We run assembly and packing lines at nine plants and repair the machines ourselves.
We need a compact double-acting pneumatic cylinder, readable by our position switches, to push, stop and locate work carriages.

1. Volume is 3,000 a year, all one size. Aim for 35 euros each, delivered.
2. It must fit brackets for ISO 21287, 25 mm bore: body length 39 mm plus stroke; four fixings on a 26 mm square at both ends, for M5 screws or M4 through bolts; a rear centring recess 12 mm wide and 2.5 mm deep; M5 air ports; an M6 internal thread at the rod end, since some stations use standard fittings.
3. Stroke is 30 mm. At most stations the moving end must be plain 10 mm round bar over its last 20 mm, for the carriage clamp. Drawn in, its tip stands 45 to 60 mm ahead of the front face.
4. Air is filtered, not oiled, at 1 to 10 bar; test pressure is 15 bar. At 6.3 bar it must push a moving load of 215 N.
5. It drives a guided 2.4 kg carriage at 500 mm/s and stops it at both ends, with 10 bar still on and no metal striking metal.
6. During setting-up the tip carries the carriage's weight, 24 N sideways, rod out.
7. Our magnetic switches must slide in endways after assembly, on any side. They need a T-slot with a 5.35 mm mouth and a chamber 6.85 x 3.65 mm, and a field of 3 mT.
8. Section within 45 x 45 mm, mass within 300 g, both air connections on one side.
9. Indoors, dusty, -10 to +60 °C.
10. Our fitters must be able to renew worn seals on a bench with hand tools.
11. The maker should be an ordinary pneumatics firm with machining, grinding, moulding and assembly, and suppliers for castings, profiles, sheet metal, coating, seals and fasteners.

The designer's answer:

**What the brief fixes**

The bore has 491 mm² pushing and, less the 10 mm rod, 412 mm² pulling. That gives 309 N out and 260 N in at 6.3 bar, and 491 N out at 10 bar. The 215 N moving load is 70 % of the push, which leaves the rest for friction and acceleration.

Three cases size the structure: 15 bar inside, 24 N across the tip with the rod out, and the end stop. The carriage and about 75 g of rod and piston bring ½ × 2.475 × 0.5² = 0.31 J, with 491 N still pushing.

**Decisions**

1. *Where the 69 mm goes.* The front cover gets 13 mm because it holds the rod seal and bush. The rear gets 11 mm and the barrel 45 mm. Take off 30 mm of stroke, two 2.5 mm spigots and two 1.2 mm bumper projections, and 7.6 mm is left for the whole piston.

2. *Stopping the carriage.* An air cushion is the alternative. Even with no bumper seat, a 5 mm cushion sleeve at the front would take 3 of the 8 mm that the bush needs. I use a TPU bumper in each cover: 19.5 x 12.5 mm, 3.2 mm thick, 176 mm² in area.
   - At a modulus of 30 MPa the stiffness is 30 × 176 / 3.2 = 1,650 N/mm. From ½ × 1,650 × x² = 310 + 491x, it gives about 1.0 mm of its 1.2 mm.
   - At 50 MPa the same sum gives 0.69 mm and a peak of 1.9 kN. That peak sizes the screws.

3. *One extruded barrel.* A round tube with tie rods would need separate switch rails. An extrusion in 6063-T6 brings the T-slots on all four faces, the bore and the mounting holes in one die. Between a slot and the bore's lead-in cone, the wall is down to 1.5 mm. At 15 bar the hoop stress there is 1.5 × 13.3 / 1.5 = 13 MPa.

4. *Slots beside ports.* The slots sit 3.7 mm off the middle. With a centred slot, the port's 8 mm spot face would have to move out to 7.7 mm, leaving under 0.4 mm between the port thread and a mounting thread. With the port at 5 mm there are 3 mm. In the covers the slots are plain and 7.4 mm wide, so a switch slides in from either end.

5. *Covers from profile, not castings.* Front and rear differ, so casting needs two dies. At an assumed 20,000 euros each over 9,000 cylinders, that is 4.44 euros a unit out of 35, and every seat and thread would still be machined. Slices of 6063-T6 profile carry the outline and slots already.

6. *Two short screws a cover.* The corners belong to the customer's fixings, so two M4 x 16 screws sit on a diagonal and enter the barrel by 7.5 mm at the front and 9.5 mm at the rear. At 2 N m each clamps with about 2 / (0.2 × 0.004) = 2,500 N. The bumper's peak asks 950 N of each, so the joint stays shut unless cold stiffens the bumper to about 590 MPa; its data for -10 °C must show that it doesn't.

7. *Sealing the covers without a deep groove.* A 24 x 1 O-ring lies at each spigot's root, and the barrel's 30° cone wedges it there. The space left holds a 0.81 mm circle, which squeezes the slightly stretched cord by about 18 %. The same cone, 26.6 mm at its mouth, leads the piston seal in.

8. *Guiding the rod.* A sintered bronze bush 8 mm long and an acetal ring on the piston are 12.6 mm apart, middle to middle, with the rod out. The tip is 90 mm from the bush's middle.
   - 24 N puts 24 × 90 / 12.6 = 171 N on the ring, or 3.3 MPa over its 2.1 mm bearing width. The bush takes 195 N, or 2.6 MPa.
   - The tip's play is about 0.5 mm each way: (0.05 + 0.025 + 0.01) / (12.6 + 3.7) × 90. The 0.01 is the bush's own play in its seat.
   - The bush slides into that seat by hand. A pressed one would save under 0.1 mm of play, but it would shut the rod seal in and cost the fitters a whole front cover. The front bumper keeps the bush in, as its 12.5 mm hole is too narrow for a 16 mm bush.
   - Under the side load the rod can drag the bush inward with 195 × 0.1 = 20 N, or 2.5 N for each of the bumper's eight lugs. The softest lug bends by 2.5 × 1.25³ / (3 × 30 × 0.25) = 0.22 mm, and shear adds 0.13 mm. That draws its end in by less than 0.1 mm of the 0.35 mm by which it catches. The same 195 N also presses the bush against its seat, and each front stop pushes it home.

   A longer piston would spread the supports, but the standard body length leaves no room.

9. *A piston in two pieces.* The magnet ring has to go inside 7.6 mm together with a seal and the guide ring. The piston's skirt carries the guide ring outside and the magnet inside, and a cap shuts both in under the one M5 screw that holds the rod. Both pieces are turned 6061-T6, which is light and doesn't shield the magnet.

10. *Rod and separate pin.* A one-piece long rod would lose the M6 rod end that some stations need, and a bent tip would scrap the rod. So a ground stainless 303 rod ends 5.5 mm ahead of the cover with an M6 thread, and a 45 mm pin of C45 screws in. Its weakest section is the 4.5 mm relief. Without help from the shoulder it would see 24 × 47 / 8.95 = 126 MPa.

11. *Air paths.* Each M5 port leads through 2 mm drillings to an arc in the floor of the bumper seat. The arc is longer than a bumper lug is wide, so no lug can close it. At 500 mm/s the air in the drilling moves at 491 × 0.5 / 3.14 = 78 m/s, well below the speed of sound. Vents across the bumper's face let air under a resting piston.

**How the pieces are made**

- Barrel: extruded, sawn, faced, bored, tapped, honed, hard anodised, bore polished.
- Covers: profile slices. The spigot and inner seats are turned, the rest is milled, then they are tumbled.
- Piston and cap: turned from bar.
- Rod: turned, tapped at both ends, flats milled, ground to f8.
- Pin: bright bar, turned, threaded, flats milled.
- Bumpers and guide ring: injection moulded.
- Bought: seals, O-rings, bush, magnet, screws and washers.

**Putting it together**

1. Fit the seal, rod O-ring, guide ring and magnet to the piston. Close it with the cap, add the rod, and tighten the M5 screw to 4 N m.
2. Grease the bore and rod (about 0.5 g in all, with the seals) and push the piston group in from the front.
3. Push the rod seal into the front cover from inside, wiper first. Slide the bush in behind it by hand. Snap in the bumper, which keeps the bush there, and add the O-ring.
4. Slide the front cover over the rod on a tapered sleeve and drive its screws with the body on a flat plate.
5. Fit the rear cover with its bumper and O-ring.
6. Hold the rod's flats with an 8 mm spanner and screw in the pin.

The cylinder has no cables of its own; only the customer's switches do. Two hoses go to a valve outside. For service, the pin comes off first, then the covers. With the front bumper unsnapped, a blunt 11 mm dowel through the cover's mouth pushes out the old rod seal and the bush.

**Check against the brief**

1. Price: not costed; the 35 euros delivered needs quotes for 3,000 a year before release. Profile slices, bought seals and a seal seat without a closed groove serve it.
2. ISO 21287 interfaces: met. Body 69 mm, 26 mm square, 12 x 2.5 mm recess, M5 ports, M6 rod end. M4 bolts pass the 4.2 mm cores of the M5 threads. The mounting threads start 4.5 mm below the face, so screws must be long enough; whether the plants' present ones are is to be asked.
3. Stroke and tip: met. 30 mm; the tip is at 50.5 mm drawn in, with 27.5 mm of plain bar behind its chamfer.
4. Pressure and push: 309 N against 215 N, met by area. Running at 1 bar and leakage at 15 bar are to be tested. The air needs no oil, as seals, bore and rod are greased at assembly.
5. End stops: to be tested. The softest bumper keeps only 0.2 mm in hand, and heat softens it further. Below 23 MPa the piston strikes the cover, so before release the bumper needs a TPU that stays above that at +60 °C.
6. Side load: met at 24 N with the rod out, with 126 MPa in the pin against C45's yield of 340 MPa, and at most 3.3 MPa on the guides against some 10 MPa for acetal and sintered bronze. It is rated for no more, so the carriage needs its own guide in work.
7. Switches: slots met. The field is estimated at 5 mT, to be tested.
8. Section 40 x 40 mm and ports on one face: met. Mass: met by estimate at 270 g, to be weighed.
9. Dust and temperature: to be tested. There is a wiper lip, and the grease is rated -20 to +80 °C.
10. Seal renewal: met for the piston seal, the O-rings and the rod seal, whose bush slides out and back by hand. The tapered sleeve for the rod isn't in the model yet; it must come with the spare seals.
11. Maker: met. The firm machines, grinds, moulds and assembles; profiles, anodising, seals and screws come from its suppliers, and bush and magnet are bought too.

The rod is free to turn, and when vented only seal friction holds it.

design.py (build123d, millimetres) builds the pieces and their assembly, and ends with product, the parts list, where each made piece names the folder of its shop programs. Its other words: bodies: what moves as one, the first standing still; joins: how the copies of a body hold; joints: a tree, each at 0 in the pose drawn; flexible: thin and springy; stops: copies that meet at the end of a range; order: each copy with the way it comes from, and how far; show: about six seconds of the product at work; yearly: how many are made in a year; spec: the ratings, loads, sizes and flows of such a product; drives: what moves each axis; tools: tool points with their payload.

FILE: design.py
"""Compact double-acting air cylinder: 25 bore, 30 stroke, magnetic piston, elastic end stops, with an extension pin.

Every piece is built along its own Z, which points the way that the rod drives out; its Y points toward the ports.
"""
from math import atan2, degrees, hypot, radians, tan

from build123d import *


# ---- Main sizes
BORE = 25
STROKE = 30
DEAD_L = 39                     # ISO 21287 body length at no stroke
BODY_L = DEAD_L + STROKE
FRONT_T = 13
REAR_T = 11
BARREL_L = BODY_L - FRONT_T - REAR_T
LEAD = 0.3                      # lead-in chamfers
EDGE = 0.2                      # broken edges
CONE = 30                       # degrees, lead-ins that a seal passes
DRILL_POINT = 140               # degrees

# ---- Outline of barrel and covers
SQUARE = 40                     # over the round corners
FLATS = 39.6                    # over the four faces
MOUNT_PITCH = 26                # ISO 21287, 25 bore
CORNER_R = (SQUARE - MOUNT_PITCH) / 2
FLUTE_AT = 12.5                 # a fine flute parts each corner from the face
FLUTE_R, FLUTE_DEPTH = 0.7, 0.15
AXIS_Z = SQUARE / 2

# ---- Sensor slots, one in each face: T-slot for 6 mm cylinder switches
SLOT_AT = -3.7
SLOT_DEPTH = 5
SLOT_W = 7.4                    # plain through the covers, so that a switch slides in from the end
SLOT_R = 0.4
T_MOUTH = 5.35                  # between the barrel's lips
T_W, T_H = 6.85, 3.65           # chamber behind the lips

# ---- Mounting holes: ISO 21287, 4 x M5 at each end, or M4 bolts right through
MOUNT_THREAD = 5
MOUNT_CBORE_D, CBORE_DEPTH = 8, 4.5
MOUNT_CLEAR = 5.5               # along the barrel
MOUNT_HOLES = [(sx * MOUNT_PITCH / 2, sy * MOUNT_PITCH / 2) for sx, sy in ((-1, 1), (1, -1), (1, 1), (-1, -1))]
CENTRING_D, CENTRING_DEPTH = 12, 2.5    # H11 recess for the spigot of a rear flange or clevis

# ---- Cover screws: ISO 14580 M4 x 16, T20, two a cover on a diagonal
SCREW_X, SCREW_Y = -16, 5.3
SCREW_HOLES = [(SCREW_X, SCREW_Y), (-SCREW_X, -SCREW_Y)]
SCREW_D, SCREW_PITCH = 4, 0.7
SCREW_L = 16
SCREW_HEAD_D, SCREW_HEAD_H = 7, 3.1
SCREW_CLEAR = 4.5
SCREW_BREAK = 0.1               # clears the radius under the head and leaves it its bearing face
WINDOW_W = 8.6                  # where a screw's pocket breaks out through the side
SCREW_THREAD_L, SCREW_DEPTH = 11, 13    # tapped and drilled in the barrel
SEAM = 0.3                      # chamfer that marks the joint between cover and barrel

# ---- Ports: M5 with a sealing spot face, for M5 push-in fittings
PORT_X = 5
FRONT_PORT_AT, REAR_PORT_AT = 7.5, 6.5  # from the cover's outer face
PORT_THREAD = 5
PORT_SPOT_D, PORT_SPOT_DEPTH = 8, 0.3
PORT_THREAD_L, PORT_DEPTH = 6, 7.6
M5_PITCH, M6_PITCH = 0.8, 1
AIR_D, AIR_Y = 2, 8.5           # drillings from the port to the bore
AIR_PAST = 0.5                  # each runs so far past the other's axis
AIR_R, AIR_ANGLE = hypot(PORT_X, AIR_Y), degrees(atan2(AIR_Y, PORT_X))
AIR_ARC, AIR_SLOT_DEPTH = 36, 1.5       # the drilling opens into an arc that no lug of the bumper can cover

# ---- Cover spigots, and their O-rings 24 x 1 in triangular glands
# The barrel's lead-in cone wedges the ring into the spigot's root, 18 % squeezed; the air pushes it against the shut joint.
SPIGOT_D, SPIGOT_L = BORE - 0.05, 2.5   # centres in the bore beyond the cone
CORD = 1
COVER_RING_ID = 24
GLAND_D, GLAND_W = 24.4, 1.3    # recess at the spigot's root
RING_AT = 0.45                  # from the joint face
BORE_LEAD = 1.4
BORE_MOUTH_D = BORE + 2 * BORE_LEAD * tan(radians(CONE))        # 0.8 wider than the piston seal in its groove

# ---- Bumpers: 0.3 J with 10 bar still pushing presses one in by 0.8, or by 1.0 if it is of the softest batch
BUMPER_D, BUMPER_ID = 19.5, 12.5        # free to bulge on both sides
BUMPER_SEAT_D = 22
BUMPER_SEAT_DEPTH, BUMPER_PROUD = 2, 1.2
BUMPER_T = BUMPER_SEAT_DEPTH + BUMPER_PROUD
UNDERCUT_D, UNDERCUT_W = 22.8, 1.1
LUGS, LUG_W = 8, 3              # snap into the undercut, and let the air pass between them
LUG_D, LUG_T = UNDERCUT_D - 0.1, UNDERCUT_W - 0.1
VENT_W, VENT_DEPTH, VENTS = 1.5, 0.8, 4         # let the air under the resting piston
HEAD_ROOM_D, HEAD_ROOM_DEPTH = 11, 7            # for the piston screw in the rear cover

# ---- Rod guide in the front cover: the seal goes straight into an open seat from inside, and the bush shuts it in
ROD = 10
MOUTH_D = 11.3
MOUTH_L = 1
ROD_SEAL_D, ROD_SEAL_L = 14, 4  # seal-wiper 10 x 14
SEAL_LEAD = 0.5
SEAL_MOUTH_D = ROD_SEAL_D + 2 * SEAL_LEAD * tan(radians(CONE))
BUSH_D, BUSH_L = 16.03, 8       # ISO 2795 sintered bush 16, as bought; flush with the bumper's floor
BUSH_SEAT_D = BUSH_D + 0.02     # it slides in and out by hand, to free the rod seal; the bumper keeps it in
BUSH_BORE = ROD + 0.02
BUSH_AT = FRONT_T + SPIGOT_L - BUMPER_SEAT_DEPTH - BUSH_L
LIP = 0.3                       # each sealing lip is pressed back so far

# ---- Piston, and the cap that shuts its magnet in and keeps its guide ring on
PISTON_D = 24.5
PISTON_L = BARREL_L - STROKE - 2 * (SPIGOT_L + BUMPER_PROUD)    # with the cap
LAND = 0.8
SEAL_ROOT_D, SEAL_GROOVE_W = 18, 2.5    # groove for a piston seal 25 x 18
SEAL_W = 2.4
SKIRT_AT = 2 * LAND + SEAL_GROOVE_W
CAP_L = PISTON_L - SKIRT_AT
CAP_GAP = 0.1                   # at the skirt, so that the screw clamps the cap's hub
SKIRT_END = PISTON_L - LAND - CAP_GAP
GUIDE_ROOT_D = 22.1             # the skirt bears the guide ring over its width
GUIDE_D, GUIDE_W, GUIDE_SPLIT = BORE - 0.1, 2.5, 1      # meets the bore before the rod can cock in its bush
GUIDE_AT = (SKIRT_AT + SKIRT_END) / 2
MAGNET_D, MAGNET_ID, MAGNET_W = 20, 14, 1.5     # gives 5 mT in the slots
POCKET_D = MAGNET_D + 0.2
CAP_PILOT_D = POCKET_D - 0.05
HUB_D, HUB_L = MAGNET_ID - 0.2, MAGNET_W + 0.1
ROD_SEAT_DEPTH = 3.2
ROD_GLAND_D, ROD_GLAND_AT = 11.6, 1.1           # for an O-ring 10 x 1 round the rod
PISTON_HOLE = 5.3
PISTON_SCREW_D, PISTON_SCREW_L = 5, 12
PISTON_HEAD_D, PISTON_HEAD_H = 8.5, 5
PLAIN_D, PLAIN_L = 4.45, 2      # the washers are captive on this plain shank
WASHER_D, WASHER_ID = 10, 4.55
WASHER_T, SPRING_WASHER_T = 1, 0.5

# ---- Rod and extension pin
ROD_D = ROD - 0.03              # f8
ROD_OUT = 5.5                   # beyond the front face, drawn in
NECK_D, NECK_L = 9.8, 4.8       # the flats lie on a neck, so that their edges pass the seal
NECK_RAMP = 15                  # degrees
ROD_FLATS, ROD_FLATS_L = 8, 4.7         # long enough for the 4.3 jaw of a standard spanner
JOINT_BREAK = 0.2               # edges where rod and pin meet
ROD_SPIN = 38
NOSE_THREAD = 6                 # ISO 21287 tapped rod end M6
NOSE_THREAD_L, NOSE_DEPTH = 11.5, 14    # 10 of full thread
TAIL_THREAD_L, TAIL_DEPTH = 9, 12
PIN_D, PIN_L = 10, 45
PIN_CHAMFER = 0.5
PIN_FLATS, PIN_FLATS_AT, PIN_FLATS_L = 8, 7, 10
PIN_SPIN = 8
STUD_L = 9
RELIEF_D, RELIEF_W = 4.5, 2

# ---- Places along the axis; the front face is at 0
PISTON_AT = -(FRONT_T + SPIGOT_L + BUMPER_PROUD + STROKE)
ROD_L = ROD_OUT - PISTON_AT + ROD_SEAT_DEPTH
WASHER_AT = PISTON_AT - PISTON_L

FOOT = (Align.CENTER, Align.CENTER, Align.MIN)


def outline(tee=False):
    """Section of the extrusions: round corners, fluted faces and four slots, with lips if tee."""
    with BuildSketch() as side:
        with Locations((0, SQUARE / 2)):
            Rectangle(2 * FLUTE_AT, SQUARE - FLATS)
        with Locations((0, FLATS / 2 - FLUTE_DEPTH + FLUTE_R)):
            with GridLocations(2 * FLUTE_AT, 0, 2, 1):
                Circle(FLUTE_R)
        with Locations((SLOT_AT, FLATS / 2 - SLOT_DEPTH)):
            if tee:
                RectangleRounded(T_W, T_H, SLOT_R, align=(Align.CENTER, Align.MIN))
                Rectangle(T_MOUTH, 2 * SLOT_DEPTH, align=(Align.CENTER, Align.MIN))
            else:
                RectangleRounded(SLOT_W, 2 * SLOT_DEPTH, SLOT_R, align=(Align.CENTER, Align.MIN))
    with BuildSketch() as section:
        RectangleRounded(SQUARE, SQUARE, CORNER_R)
        with PolarLocations(0, 4):
            add(side.sketch, mode=Mode.SUBTRACT)
    return section.sketch


def barrel_section(bore=BORE):
    with BuildSketch() as section:
        add(outline(tee=True))
        Circle(bore / 2, mode=Mode.SUBTRACT)
        with Locations(*MOUNT_HOLES):
            Circle(MOUNT_CLEAR / 2, mode=Mode.SUBTRACT)
    return section.sketch


def screw_pockets():
    """Two counterbores run on round the cover screws and out through the sides."""
    x, y = MOUNT_HOLES[0]
    bend = SCREW_Y - WINDOW_W / 2 + MOUNT_CBORE_D / 2
    with BuildSketch() as pocket:
        SlotCenterPoint((x, (y + bend) / 2), (x, y), MOUNT_CBORE_D)
        with Locations((x, SCREW_Y)):
            Rectangle(2 * CORNER_R, WINDOW_W, align=(Align.MAX, Align.CENTER))
    with BuildSketch() as pair:
        with PolarLocations(0, 2):
            add(pocket.sketch)
    return pair.sketch


def half_section(points):
    """Half section of a round piece from (diameter, z) corners, to be revolved about Z."""
    with BuildSketch(Plane.XZ) as section:
        with BuildLine():
            Polyline([(d / 2, z) for d, z in points], close=True)
        make_face()
    return section.sketch


def point_length(d):
    return d / 2 / tan(radians(DRILL_POINT / 2))


def drilling(d, depth, thread=0, thread_l=0):
    """What a drill, and after it a countersink and a tap, take from a face at z = 0."""
    mouth = [(thread + 2 * LEAD, 0), (thread, -LEAD), (thread, -thread_l), (d, -thread_l)] if thread else [(d, 0)]
    with BuildPart() as hole:
        revolve(half_section([(0, 0), *mouth, (d, -depth), (0, -depth - point_length(d))]), Axis.Z)
    return hole.part


def spigot_corners(t):
    """A cover's spigot, from its root to the floor of the bumper seat, as (diameter, depth below the outer face)."""
    end = t + SPIGOT_L
    floor = end - BUMPER_SEAT_DEPTH
    return [(GLAND_D, t), (GLAND_D, t + GLAND_W), (SPIGOT_D, t + GLAND_W), (SPIGOT_D, end - EDGE), (SPIGOT_D - 2 * EDGE, end),
            (BUMPER_SEAT_D + 2 * LEAD, end), (BUMPER_SEAT_D, end - LEAD), (BUMPER_SEAT_D, floor + UNDERCUT_W),
            (UNDERCUT_D, floor + UNDERCUT_W), (UNDERCUT_D, floor)]


def cover(t, port_at, inward):
    """What both covers share. The outer face is at z = 0, and the barrel lies toward inward (1 or -1)."""
    floor = t + SPIGOT_L - BUMPER_SEAT_DEPTH
    inner = Plane((PORT_X, AIR_Y, inward * floor), z_dir=(0, 0, inward))
    top = Plane((PORT_X, FLATS / 2, inward * port_at), z_dir=(0, 1, 0))
    with BuildPart() as part:
        extrude(outline(), t, dir=(0, 0, inward))
        chamfer(part.faces().sort_by(Axis((0, 0, 0), (0, 0, inward)))[-1].edges(), SEAM)
        # spigot with O-ring recess and bumper seat
        corners = [(0, t), *spigot_corners(t), (0, floor)]
        revolve(half_section([(d, inward * z) for d, z in corners]), Axis.Z)
        # screw pockets, counterbores and holes
        extrude(screw_pockets(), CBORE_DEPTH, dir=(0, 0, inward), mode=Mode.SUBTRACT)
        with Locations(*MOUNT_HOLES[2:]):
            Hole(MOUNT_CBORE_D / 2, CBORE_DEPTH)
        for holes, d, lead in ((MOUNT_HOLES, MOUNT_THREAD, LEAD), (SCREW_HOLES, SCREW_CLEAR, SCREW_BREAK)):
            with Locations(*[Plane((x, y, inward * CBORE_DEPTH), z_dir=(0, 0, -inward)) for x, y in holes]):
                CounterSinkHole(d / 2, d / 2 + lead, t, 90)
        # port and its two drillings
        with Locations(top):
            Hole(PORT_SPOT_D / 2, PORT_SPOT_DEPTH)
            add(drilling(AIR_D, FLATS / 2 - AIR_Y + AIR_PAST), mode=Mode.SUBTRACT)
        with Locations(top.offset(-PORT_SPOT_DEPTH)):
            add(drilling(PORT_THREAD - M5_PITCH, PORT_DEPTH, PORT_THREAD, PORT_THREAD_L), mode=Mode.SUBTRACT)
        with Locations(inner):
            add(drilling(AIR_D, floor - port_at + AIR_PAST), mode=Mode.SUBTRACT)
        # the arc by which the air leaves, beside the bumper
        with BuildSketch(Plane.XY.offset(inward * floor)):
            SlotArc(CenterArc((0, 0), AIR_R, AIR_ANGLE - AIR_ARC / 2, AIR_ARC, mode=Mode.PRIVATE), AIR_D)
        extrude(amount=AIR_SLOT_DEPTH, dir=(0, 0, -inward), mode=Mode.SUBTRACT)
    return part.part


def make_front_cover():
    floor = BUSH_AT + BUSH_L
    with BuildPart() as part:
        add(cover(FRONT_T, FRONT_PORT_AT, -1))
        # mouth, seal seat and bush seat
        revolve(half_section([
            (0, 0), (MOUTH_D + 2 * LEAD, 0), (MOUTH_D, -LEAD), (MOUTH_D, -MOUTH_L), (ROD_SEAL_D, -MOUTH_L),
            (ROD_SEAL_D, SEAL_LEAD - BUSH_AT), (SEAL_MOUTH_D, -BUSH_AT), (BUSH_SEAT_D, -BUSH_AT),
            (BUSH_SEAT_D, LEAD - floor), (BUSH_SEAT_D + 2 * LEAD, -floor), (0, -floor)]), Axis.Z, mode=Mode.SUBTRACT)
    return part.part


def make_rear_cover():
    with BuildPart() as part:
        add(cover(REAR_T, REAR_PORT_AT, 1))
        revolve(half_section([(0, 0), (CENTRING_D + 2 * LEAD, 0), (CENTRING_D, LEAD), (CENTRING_D, CENTRING_DEPTH),
                              (0, CENTRING_DEPTH)]), Axis.Z, mode=Mode.SUBTRACT)
        with Locations((0, 0, REAR_T + SPIGOT_L)):
            Hole(HEAD_ROOM_D / 2, HEAD_ROOM_DEPTH)
    return part.part


def make_barrel():
    with BuildPart() as part:
        extrude(barrel_section(), -BARREL_L)
        for z, way in ((0, -1), (-BARREL_L, 1)):
            revolve(half_section([(0, z), (BORE_MOUTH_D, z), (BORE, z + way * BORE_LEAD),
                                  (0, z + way * BORE_LEAD)]), Axis.Z, mode=Mode.SUBTRACT)
            with Locations(*[Plane((x, y, z), z_dir=(0, 0, -way)) for x, y in SCREW_HOLES]):
                add(drilling(SCREW_D - SCREW_PITCH, SCREW_DEPTH, SCREW_D, SCREW_THREAD_L), mode=Mode.SUBTRACT)
    return part.part


def make_piston():
    """Front face at z = 0. The seal lies in the groove, the guide ring on the skirt, and the magnet inside the skirt."""
    seal_end, gland = LAND + SEAL_GROOVE_W, ROD_GLAND_AT + GLAND_W
    corners = [
        (ROD + 2 * LEAD, 0), (PISTON_D - 2 * LEAD, 0), (PISTON_D, LEAD),
        (PISTON_D, LAND), (SEAL_ROOT_D, LAND), (SEAL_ROOT_D, seal_end), (PISTON_D, seal_end),
        (PISTON_D, SKIRT_AT), (GUIDE_ROOT_D, SKIRT_AT), (GUIDE_ROOT_D, SKIRT_END - EDGE), (GUIDE_ROOT_D - 2 * EDGE, SKIRT_END),
        (POCKET_D + 2 * LEAD, SKIRT_END), (POCKET_D, SKIRT_END - LEAD), (POCKET_D, SKIRT_AT), (PISTON_HOLE, SKIRT_AT),
        (PISTON_HOLE, ROD_SEAT_DEPTH), (ROD, ROD_SEAT_DEPTH),
        (ROD, gland), (ROD_GLAND_D, gland), (ROD_GLAND_D, ROD_GLAND_AT), (ROD, ROD_GLAND_AT), (ROD, LEAD)]
    with BuildPart() as part:
        revolve(half_section([(d, -z) for d, z in corners]), Axis.Z)
    return part.part


def make_piston_cap():
    """End of the hub at z = 0. Behind the hub come the pilot that enters the piston's skirt, and the rear land."""
    corners = [
        (PISTON_HOLE, 0), (HUB_D - 2 * LEAD, 0), (HUB_D, LEAD), (HUB_D, HUB_L),
        (CAP_PILOT_D - 2 * EDGE, HUB_L), (CAP_PILOT_D, HUB_L + EDGE), (CAP_PILOT_D, CAP_L - LAND),
        (PISTON_D, CAP_L - LAND), (PISTON_D, CAP_L - LEAD), (PISTON_D - 2 * LEAD, CAP_L), (PISTON_HOLE, CAP_L)]
    with BuildPart() as part:
        revolve(half_section([(d, -z) for d, z in corners]), Axis.Z)
    return part.part


def make_piston_rod():
    """Outer end at z = 0."""
    ramp = (ROD_D - NECK_D) / 2 / tan(radians(NECK_RAMP))
    with BuildPart() as part:
        revolve(half_section([
            (0, 0), (NECK_D - 2 * JOINT_BREAK, 0), (NECK_D, -JOINT_BREAK), (NECK_D, -NECK_L), (ROD_D, -NECK_L - ramp),
            (ROD_D, LEAD - ROD_L), (ROD_D - 2 * LEAD, -ROD_L), (0, -ROD_L)]), Axis.Z)
        with BuildSketch():
            with GridLocations(ROD_FLATS + ROD, 0, 2, 1):
                Rectangle(ROD, ROD)
        extrude(amount=-ROD_FLATS_L, mode=Mode.SUBTRACT)
        add(drilling(NOSE_THREAD - M6_PITCH, NOSE_DEPTH, NOSE_THREAD, NOSE_THREAD_L), mode=Mode.SUBTRACT)
        with Locations(Plane((0, 0, -ROD_L), z_dir=(0, 0, -1))):
            add(drilling(PISTON_SCREW_D - M5_PITCH, TAIL_DEPTH, PISTON_SCREW_D, TAIL_THREAD_L), mode=Mode.SUBTRACT)
    return part.part


def make_extension_pin():
    """Shoulder at z = 0."""
    start = (NOSE_THREAD - RELIEF_D) / 2
    with BuildPart() as part:
        revolve(half_section([
            (0, PIN_L), (PIN_D - 2 * PIN_CHAMFER, PIN_L), (PIN_D, PIN_L - PIN_CHAMFER),
            (PIN_D, JOINT_BREAK), (PIN_D - 2 * JOINT_BREAK, 0), (RELIEF_D, 0), (RELIEF_D, -RELIEF_W), (NOSE_THREAD, -RELIEF_W),
            (NOSE_THREAD, start - STUD_L), (RELIEF_D, -STUD_L), (0, -STUD_L)]), Axis.Z)
        with BuildSketch(Plane.XY.offset(PIN_FLATS_AT)):
            with GridLocations(PIN_FLATS + PIN_D, 0, 2, 1):
                Rectangle(PIN_D, PIN_D)
        extrude(amount=PIN_FLATS_L, mode=Mode.SUBTRACT)
    return part.part


def make_bumper():
    """Back and snap lugs at z = 0, striking face up."""
    with BuildPart() as part:
        with BuildSketch():
            with PolarLocations(LUG_D / 2, LUGS):
                Rectangle(LUG_D - BUMPER_ID, LUG_W)
        extrude(amount=LUG_T)
        revolve(half_section([(0, 0), (LUG_D - 2 * LEAD, 0), (LUG_D, LEAD), (LUG_D, LUG_T), (0, LUG_T)]), Axis.Z, mode=Mode.INTERSECT)
        Cylinder(BUMPER_D / 2, BUMPER_T, align=FOOT)
        Hole(BUMPER_ID / 2)
        with BuildSketch(Plane.XY.offset(BUMPER_T)):
            with PolarLocations((BUMPER_D + BUMPER_ID) / 4, VENTS, 180 / VENTS):
                Rectangle(BUMPER_D - BUMPER_ID, VENT_W)
        extrude(amount=-VENT_DEPTH, mode=Mode.SUBTRACT)
    return part.part


def make_guide_ring():
    """Split, so that it can grow with heat and lets the air by; middle plane at z = 0."""
    with BuildPart() as part:
        with BuildSketch():
            Circle(GUIDE_D / 2)
            Circle(GUIDE_ROOT_D / 2, mode=Mode.SUBTRACT)
            Rectangle(GUIDE_SPLIT, GUIDE_D, align=(Align.CENTER, Align.MIN), mode=Mode.SUBTRACT)
        extrude(amount=GUIDE_W / 2, both=True)
        chamfer([e for e in part.edges().filter_by(GeomType.CIRCLE) if e.radius > BORE / 2 - LEAD and abs(e.center().Z) > LEAD], EDGE)
    return part.part


# ---- Bought parts

def ring(bore, d, length):
    with BuildPart() as part:
        Cylinder(d / 2, length, align=FOOT)
        Hole(bore / 2)
    return part.part


def o_ring(bore):
    with BuildPart() as part:
        Torus((bore + CORD) / 2, CORD / 2)
    return part.part


def make_cover_o_ring():
    return o_ring(COVER_RING_ID)


def make_rod_o_ring():
    return o_ring(ROD)


def make_washer():
    return ring(WASHER_ID, WASHER_D, WASHER_T)


def make_spring_washer():
    return ring(WASHER_ID, WASHER_D, SPRING_WASHER_T)


def make_rod_bush():
    with BuildPart() as part:
        add(ring(BUSH_BORE, BUSH_D, BUSH_L))
        chamfer(part.edges().filter_by(GeomType.CIRCLE), LEAD)
    return part.part


def make_rod_seal():
    """U-cup with a wiper lip, unpressed; z = 0 is the cover's face."""
    heel, lips = -MOUTH_L, -MOUTH_L - ROD_SEAL_L
    root = (heel + lips) / 2
    with BuildPart() as part:
        revolve(half_section([
            (ROD - LIP, 0), (MOUTH_D - 0.3, 0), (MOUTH_D - 0.1, heel), (ROD_SEAL_D, heel), (ROD_SEAL_D, root),
            (ROD_SEAL_D + 2 * LIP, lips + 0.4), (ROD_SEAL_D - 0.6, lips), (ROD_SEAL_D - 1.4, root), (ROD + 1.6, root),
            (ROD + 0.6, lips), (ROD - 2 * LIP, lips + 0.4), (ROD + 0.3, root), (ROD + 0.3, heel)]), Axis.Z)
    return part.part


def make_piston_seal():
    """Double-acting seal with a waist and a round lip, unpressed; middle plane at z = 0."""
    inside, outside = SEAL_ROOT_D / 2 - LIP / 2, BORE / 2 + LIP
    with BuildPart() as part:
        with BuildSketch(Plane.XZ):
            with Locations(((inside + outside) / 2, 0)):
                SlotOverall(outside - inside, SEAL_W)
                with GridLocations(0, 1.2 * SEAL_W, 1, 2):
                    Circle(SEAL_W / 3, mode=Mode.SUBTRACT)
        revolve(axis=Axis.Z)
    return part.part


def make_magnet():
    """Magnetised along the axis; it trips the switches either way round."""
    return ring(MAGNET_ID, MAGNET_D, MAGNET_W)


def make_cover_screw():
    with BuildPart() as part:
        Cylinder(SCREW_HEAD_D / 2, SCREW_HEAD_H, align=FOOT)
        fillet(part.edges().sort_by(Axis.Z)[-1], 0.6)
        with BuildSketch():
            Circle(SCREW_D / 2)
        extrude(amount=-SCREW_L)
        chamfer(part.edges().sort_by(Axis.Z)[0], 0.5)
        # T20 socket, ISO 10664
        with BuildSketch(Plane.XY.offset(SCREW_HEAD_H)) as socket:
            Circle(3.95 / 2)
            with PolarLocations(2.25, 6):
                Circle(0.83, mode=Mode.SUBTRACT)
            fillet(socket.vertices(), 0.2)
        extrude(amount=-1.6, mode=Mode.SUBTRACT)
    return part.part


def make_piston_screw():
    with BuildPart() as part:
        Cylinder(PISTON_HEAD_D / 2, PISTON_HEAD_H, align=FOOT)
        chamfer(part.edges().sort_by(Axis.Z)[-1], 0.4)
        with BuildSketch():
            Circle(PLAIN_D / 2)
        extrude(amount=-PLAIN_L)
        with BuildSketch(Plane.XY.offset(-PLAIN_L)):
            Circle(PISTON_SCREW_D / 2)
        extrude(amount=PLAIN_L - PISTON_SCREW_L)
        chamfer(part.edges().sort_by(Axis.Z)[0], 0.6)
        with BuildSketch(Plane.XY.offset(PISTON_HEAD_H)):
            RegularPolygon(2, 6, major_radius=False)
        extrude(amount=-2.75, mode=Mode.SUBTRACT)
    return part.part


def at(x, across=0, up=0, spin=0, back=False):
    """A place along the cylinder's axis; back: the piece's Z points to the rear."""
    return Location((x, across, AXIS_Z + up), (0, 90, 90)) * Location((0, 0, 0), (0, 180 * back, spin))


if __name__ == "__main__":
    cover_screw, cover_o_ring, bumper = make_cover_screw(), make_cover_o_ring(), make_bumper()
    bumper_back = SPIGOT_L - BUMPER_SEAT_DEPTH
    assembly = Compound(children=[
        at(-FRONT_T) * make_barrel(),  # Barrel-1
        at(0) * make_front_cover(),  # Front cover-1
        at(-BODY_L) * make_rear_cover(),  # Rear cover-1
        *[at(-CBORE_DEPTH, x, y) * cover_screw for x, y in SCREW_HOLES],  # Cover screw
        *[at(CBORE_DEPTH - BODY_L, x, y, back=True) * cover_screw for x, y in SCREW_HOLES],  # Cover screw
        at(-FRONT_T - RING_AT) * cover_o_ring,  # Cover O-ring-1
        at(REAR_T - BODY_L + RING_AT) * cover_o_ring,  # Cover O-ring-2
        at(-FRONT_T - bumper_back, back=True) * bumper,  # Bumper-1
        at(REAR_T - BODY_L + bumper_back) * bumper,  # Bumper-2
        at(-BUSH_AT - BUSH_L) * make_rod_bush(),  # Rod bush-1
        at(0) * make_rod_seal(),  # Rod seal-1
        at(ROD_OUT, spin=ROD_SPIN) * make_piston_rod(),  # Piston rod-1
        at(ROD_OUT, spin=PIN_SPIN) * make_extension_pin(),  # Extension pin-1
        at(PISTON_AT) * make_piston(),  # Piston-1
        at(PISTON_AT - LAND - SEAL_GROOVE_W / 2) * make_piston_seal(),  # Piston seal-1
        at(PISTON_AT - SKIRT_AT) * make_piston_cap(),  # Piston cap-1
        at(PISTON_AT - SKIRT_AT - MAGNET_W) * make_magnet(),  # Magnet-1
        at(PISTON_AT - GUIDE_AT) * make_guide_ring(),  # Guide ring-1
        at(PISTON_AT - ROD_GLAND_AT - GLAND_W / 2) * make_rod_o_ring(),  # Rod O-ring-1
        at(WASHER_AT, back=True) * make_washer(),  # Washer-1
        at(WASHER_AT - WASHER_T, back=True) * make_spring_washer(),  # Spring washer-1
        at(WASHER_AT - WASHER_T - SPRING_WASHER_T, back=True) * make_piston_screw(),  # Piston screw-1
    ])


def thread(male, d, pitch, start, end):
    return {"male": male, "d": d, "pitch": pitch, "from": [0, 0, start], "to": [0, 0, end]}


OUT, BACK = [1, 0, 0], [-1, 0, 0]
TIP = [ROD_OUT + PIN_L, 0, AXIS_Z]
COMBI = "combi screw DIN 6900 M5x12, 8.8, socket head, captive spring and flat washer, locking patch"
PORT_Z, ROOM_Z = AXIS_Z + FLATS / 2 - 2, AXIS_Z + (BORE + ROD) / 4

product = {
    "name": "Compact pneumatic cylinder, 25 bore x 30 stroke",
    "yearly": 3000,  # of this bore and stroke
    "pieces": {
        "Barrel": {"folder": "barrel", "material": "aluminium 6063-T6", "finish": "anodised aluminium"},
        "Front cover": {"folder": "front_cover", "material": "aluminium 6063-T6", "finish": "aluminium"},
        "Rear cover": {"folder": "rear_cover", "material": "aluminium 6063-T6", "finish": "aluminium"},
        "Piston": {"folder": "piston", "material": "aluminium 6061-T6", "finish": "aluminium"},
        "Piston cap": {"folder": "piston_cap", "material": "aluminium 6061-T6", "finish": "aluminium"},
        "Piston rod": {"folder": "piston_rod", "material": "stainless steel 303", "finish": "stainless steel",
                       "threads": [thread(False, NOSE_THREAD, M6_PITCH, 0, -NOSE_THREAD_L)]},
        "Extension pin": {"folder": "extension_pin", "material": "steel C45", "finish": "steel",
                          "threads": [thread(True, NOSE_THREAD, M6_PITCH, -RELIEF_W, -STUD_L)]},
        "Bumper": {"folder": "bumper", "material": "TPU", "finish": "#d9c98f plastic"},  # 95 Shore A
        "Guide ring": {"folder": "guide_ring", "material": "acetal (POM)", "finish": "white plastic", "flexible": True},
        "Cover screw": {"bought": "ISO 14580 M4x16 hexalobular cheese head screw, 8.8, locking patch", "material": "steel",
                        "finish": "zinc steel", "threads": [thread(True, SCREW_D, SCREW_PITCH, 0, -SCREW_L)]},  # 2 N m
        "Piston screw": {"bought": COMBI, "material": "steel", "finish": "zinc steel",
                         "threads": [thread(True, PISTON_SCREW_D, M5_PITCH, -PLAIN_L, -PISTON_SCREW_L)]},  # 4 N m
        "Washer": {"bought": COMBI, "material": "steel", "finish": "zinc steel"},
        "Spring washer": {"bought": COMBI, "material": "spring steel", "finish": "zinc steel"},  # waved, drawn pressed flat
        "Cover O-ring": {"bought": "ORING 24x1", "material": "rubber NBR"},
        "Rod O-ring": {"bought": "ORING 10x1", "material": "rubber NBR"},
        "Rod bush": {"bought": "plain bush ISO 2795 10x16x8, oil-filled sintered bronze", "material": "sintered bronze", "finish": "bronze"},
        "Rod seal": {"bought": "pneumatic rod seal with wiper lip 10x14x4, polyurethane", "material": "TPU", "finish": "black rubber"},
        "Piston seal": {"bought": "double-acting pneumatic piston seal 25x18x2.4, polyurethane", "material": "TPU", "finish": "#2f6f4f plastic"},
        "Magnet": {"bought": "ring magnet 20x14x1.5, bonded NdFeB", "material": "bonded NdFeB", "finish": "dark grey plastic", "grams": 1.4},
    },
    "bodies": {
        "body": ["Barrel-1"],
        "rod": ["Piston rod-1", "Extension pin-1", "Piston-1", "Piston cap-1", "Piston seal-1", "Magnet-1", "Guide ring-1",
                "Rod O-ring-1", "Washer-1", "Spring washer-1", "Piston screw-1"],
    },
    "joins": [["Bumper-1", "Front cover-1", "snap"], ["Bumper-2", "Rear cover-1", "snap"]],
    # Air drives the slide. The round rod has no guide against turning, so it can also be spun against its seals' friction.
    "joints": [{"name": "stroke", "type": "turn-slide", "on": "body", "moves": "rod", "at": [0, 0, AXIS_Z], "axis": OUT,
                "range": [0, STROKE]}],
    "stops": [{"joint": "stroke.slide", "at": 0, "between": ["Piston cap-1", "Bumper-2"]},
              {"joint": "stroke.slide", "at": STROKE, "between": ["Piston-1", "Bumper-1"]}],
    # Supply: filtered air at 1 to 10 bar from a 5/2 valve outside, through the two ports; the unit has no electrics.
    # It is greased for life at assembly (see order), so the air needs no oil.
    # It pushes with 309 N at 6.3 bar and 491 N at 10 bar, and pulls with 260 N and 412 N; only the push is listed
    "drives": [{"joint": "stroke.slide", "by": ["Barrel-1", "Piston-1"], "rated": 309, "peak": 491, "speed": 500, "brake": False}],
    # 2.4 kg at 500 mm/s is the 0.3 J that a bumper takes; that mass runs on a guide of its own and doesn't hang on the pin
    "tools": [{"on": "Extension pin-1", "at": TIP, "payload_kg": 2.4}],
    # Grease: 0.5 g of lithium-soap pneumatic grease, NLGI 2, for -20 to +80 C, put on at the steps below
    "order": [
        {"put": ["Barrel-1"]},
        {"group": "piston group", "steps": [
            {"put": ["Piston-1"]},
            {"put": ["Piston seal-1"], "from": OUT, "travel": 10},  # greased, and its groove filled
            {"put": ["Rod O-ring-1"], "from": OUT, "travel": 10},  # greased
            {"put": ["Guide ring-1"], "from": BACK, "travel": 10},  # greased
            {"put": ["Magnet-1"], "from": BACK, "travel": 10},
            {"put": ["Piston cap-1"], "from": BACK, "travel": 10},
            {"put": ["Piston rod-1"], "from": OUT, "travel": 10},
            {"put": ["Piston screw-1", "Spring washer-1", "Washer-1"], "from": BACK, "travel": 20}]},
        {"put": ["@piston group"], "from": OUT, "travel": 50},  # a film of grease on the whole bore and rod first
        {"group": "front end", "steps": [
            {"put": ["Front cover-1"]},
            {"put": ["Rod seal-1"], "from": BACK, "travel": 18},  # wiper first, with grease packed between wiper and lip
            {"put": ["Rod bush-1"], "from": BACK, "travel": 12},  # slid in by hand; the bumper keeps it there
            {"put": ["Bumper-1"], "from": BACK, "travel": 8},
            {"put": ["Cover O-ring-1"], "from": BACK, "travel": 8}]},  # greased
        {"put": ["@front end"], "from": OUT, "travel": 30},
        {"put": ["Cover screw-1", "Cover screw-2"], "from": OUT, "travel": 30},  # tightened with the body on a flat plate
        {"group": "rear end", "steps": [
            {"put": ["Rear cover-1"]},
            {"put": ["Bumper-2"], "from": OUT, "travel": 8},
            {"put": ["Cover O-ring-2"], "from": OUT, "travel": 8}]},  # greased
        {"put": ["@rear end"], "from": BACK, "travel": 15},
        {"put": ["Cover screw-3", "Cover screw-4"], "from": BACK, "travel": 30},
        {"put": ["Extension pin-1"], "from": OUT, "travel": 15},  # an 8 mm combination spanner holds the rod
    ],
    "show": [{"move": {"stroke.slide": to}, "seconds": seconds}
             for to, seconds in ((STROKE, 1.2), (STROKE, 0.6), (0, 1.2), (0, 0.6), (STROKE, 1.2), (0, 1.2))],
    "spec": {
        "size": [BODY_L + ROD_OUT + PIN_L, SQUARE, SQUARE],
        "grams": 270,
        "mates": [["Front cover-1", f"holes {MOUNT_PITCH}"], ["Rear cover-1", f"holes {MOUNT_PITCH}"],
                  ["Front cover-1", "M5"], ["Rear cover-1", "M5"], ["Piston rod-1", "M6"]],
        # 215 N is the largest moving load, 70 % of the push at 6.3 bar; 15 bar is the test pressure;
        # 24 N across the tip is the most that bush and guide ring take, at about 3 MPa with the rod out
        "work": [{"drive": "stroke.slide", "by": "fluid", "out": "stroke.slide", "travel": STROKE, "newtons": 215, "rated": 309}],
        "loads": [{"in": "Barrel-1", "bar": 15}, {"on": "Extension pin-1", "newtons": 491, "way": BACK, "at": TIP},
                  {"on": "Extension pin-1", "newtons": 24, "way": [0, 0, -1], "at": TIP}],
        "flows": [
            {"of": "air", "bar": 10, "in": [REAR_PORT_AT - BODY_L, PORT_X, PORT_Z], "out": [PISTON_AT - PISTON_L + STROKE / 2, 0, ROOM_Z],
             "open": {"stroke.slide": STROKE}, "bore": 1.5},
            {"of": "air", "bar": 10, "in": [-FRONT_PORT_AT, PORT_X, PORT_Z], "out": [PISTON_AT + STROKE / 2, 0, ROOM_Z],
             "open": {"stroke.slide": 0}, "bore": 1.5}],
    },
}
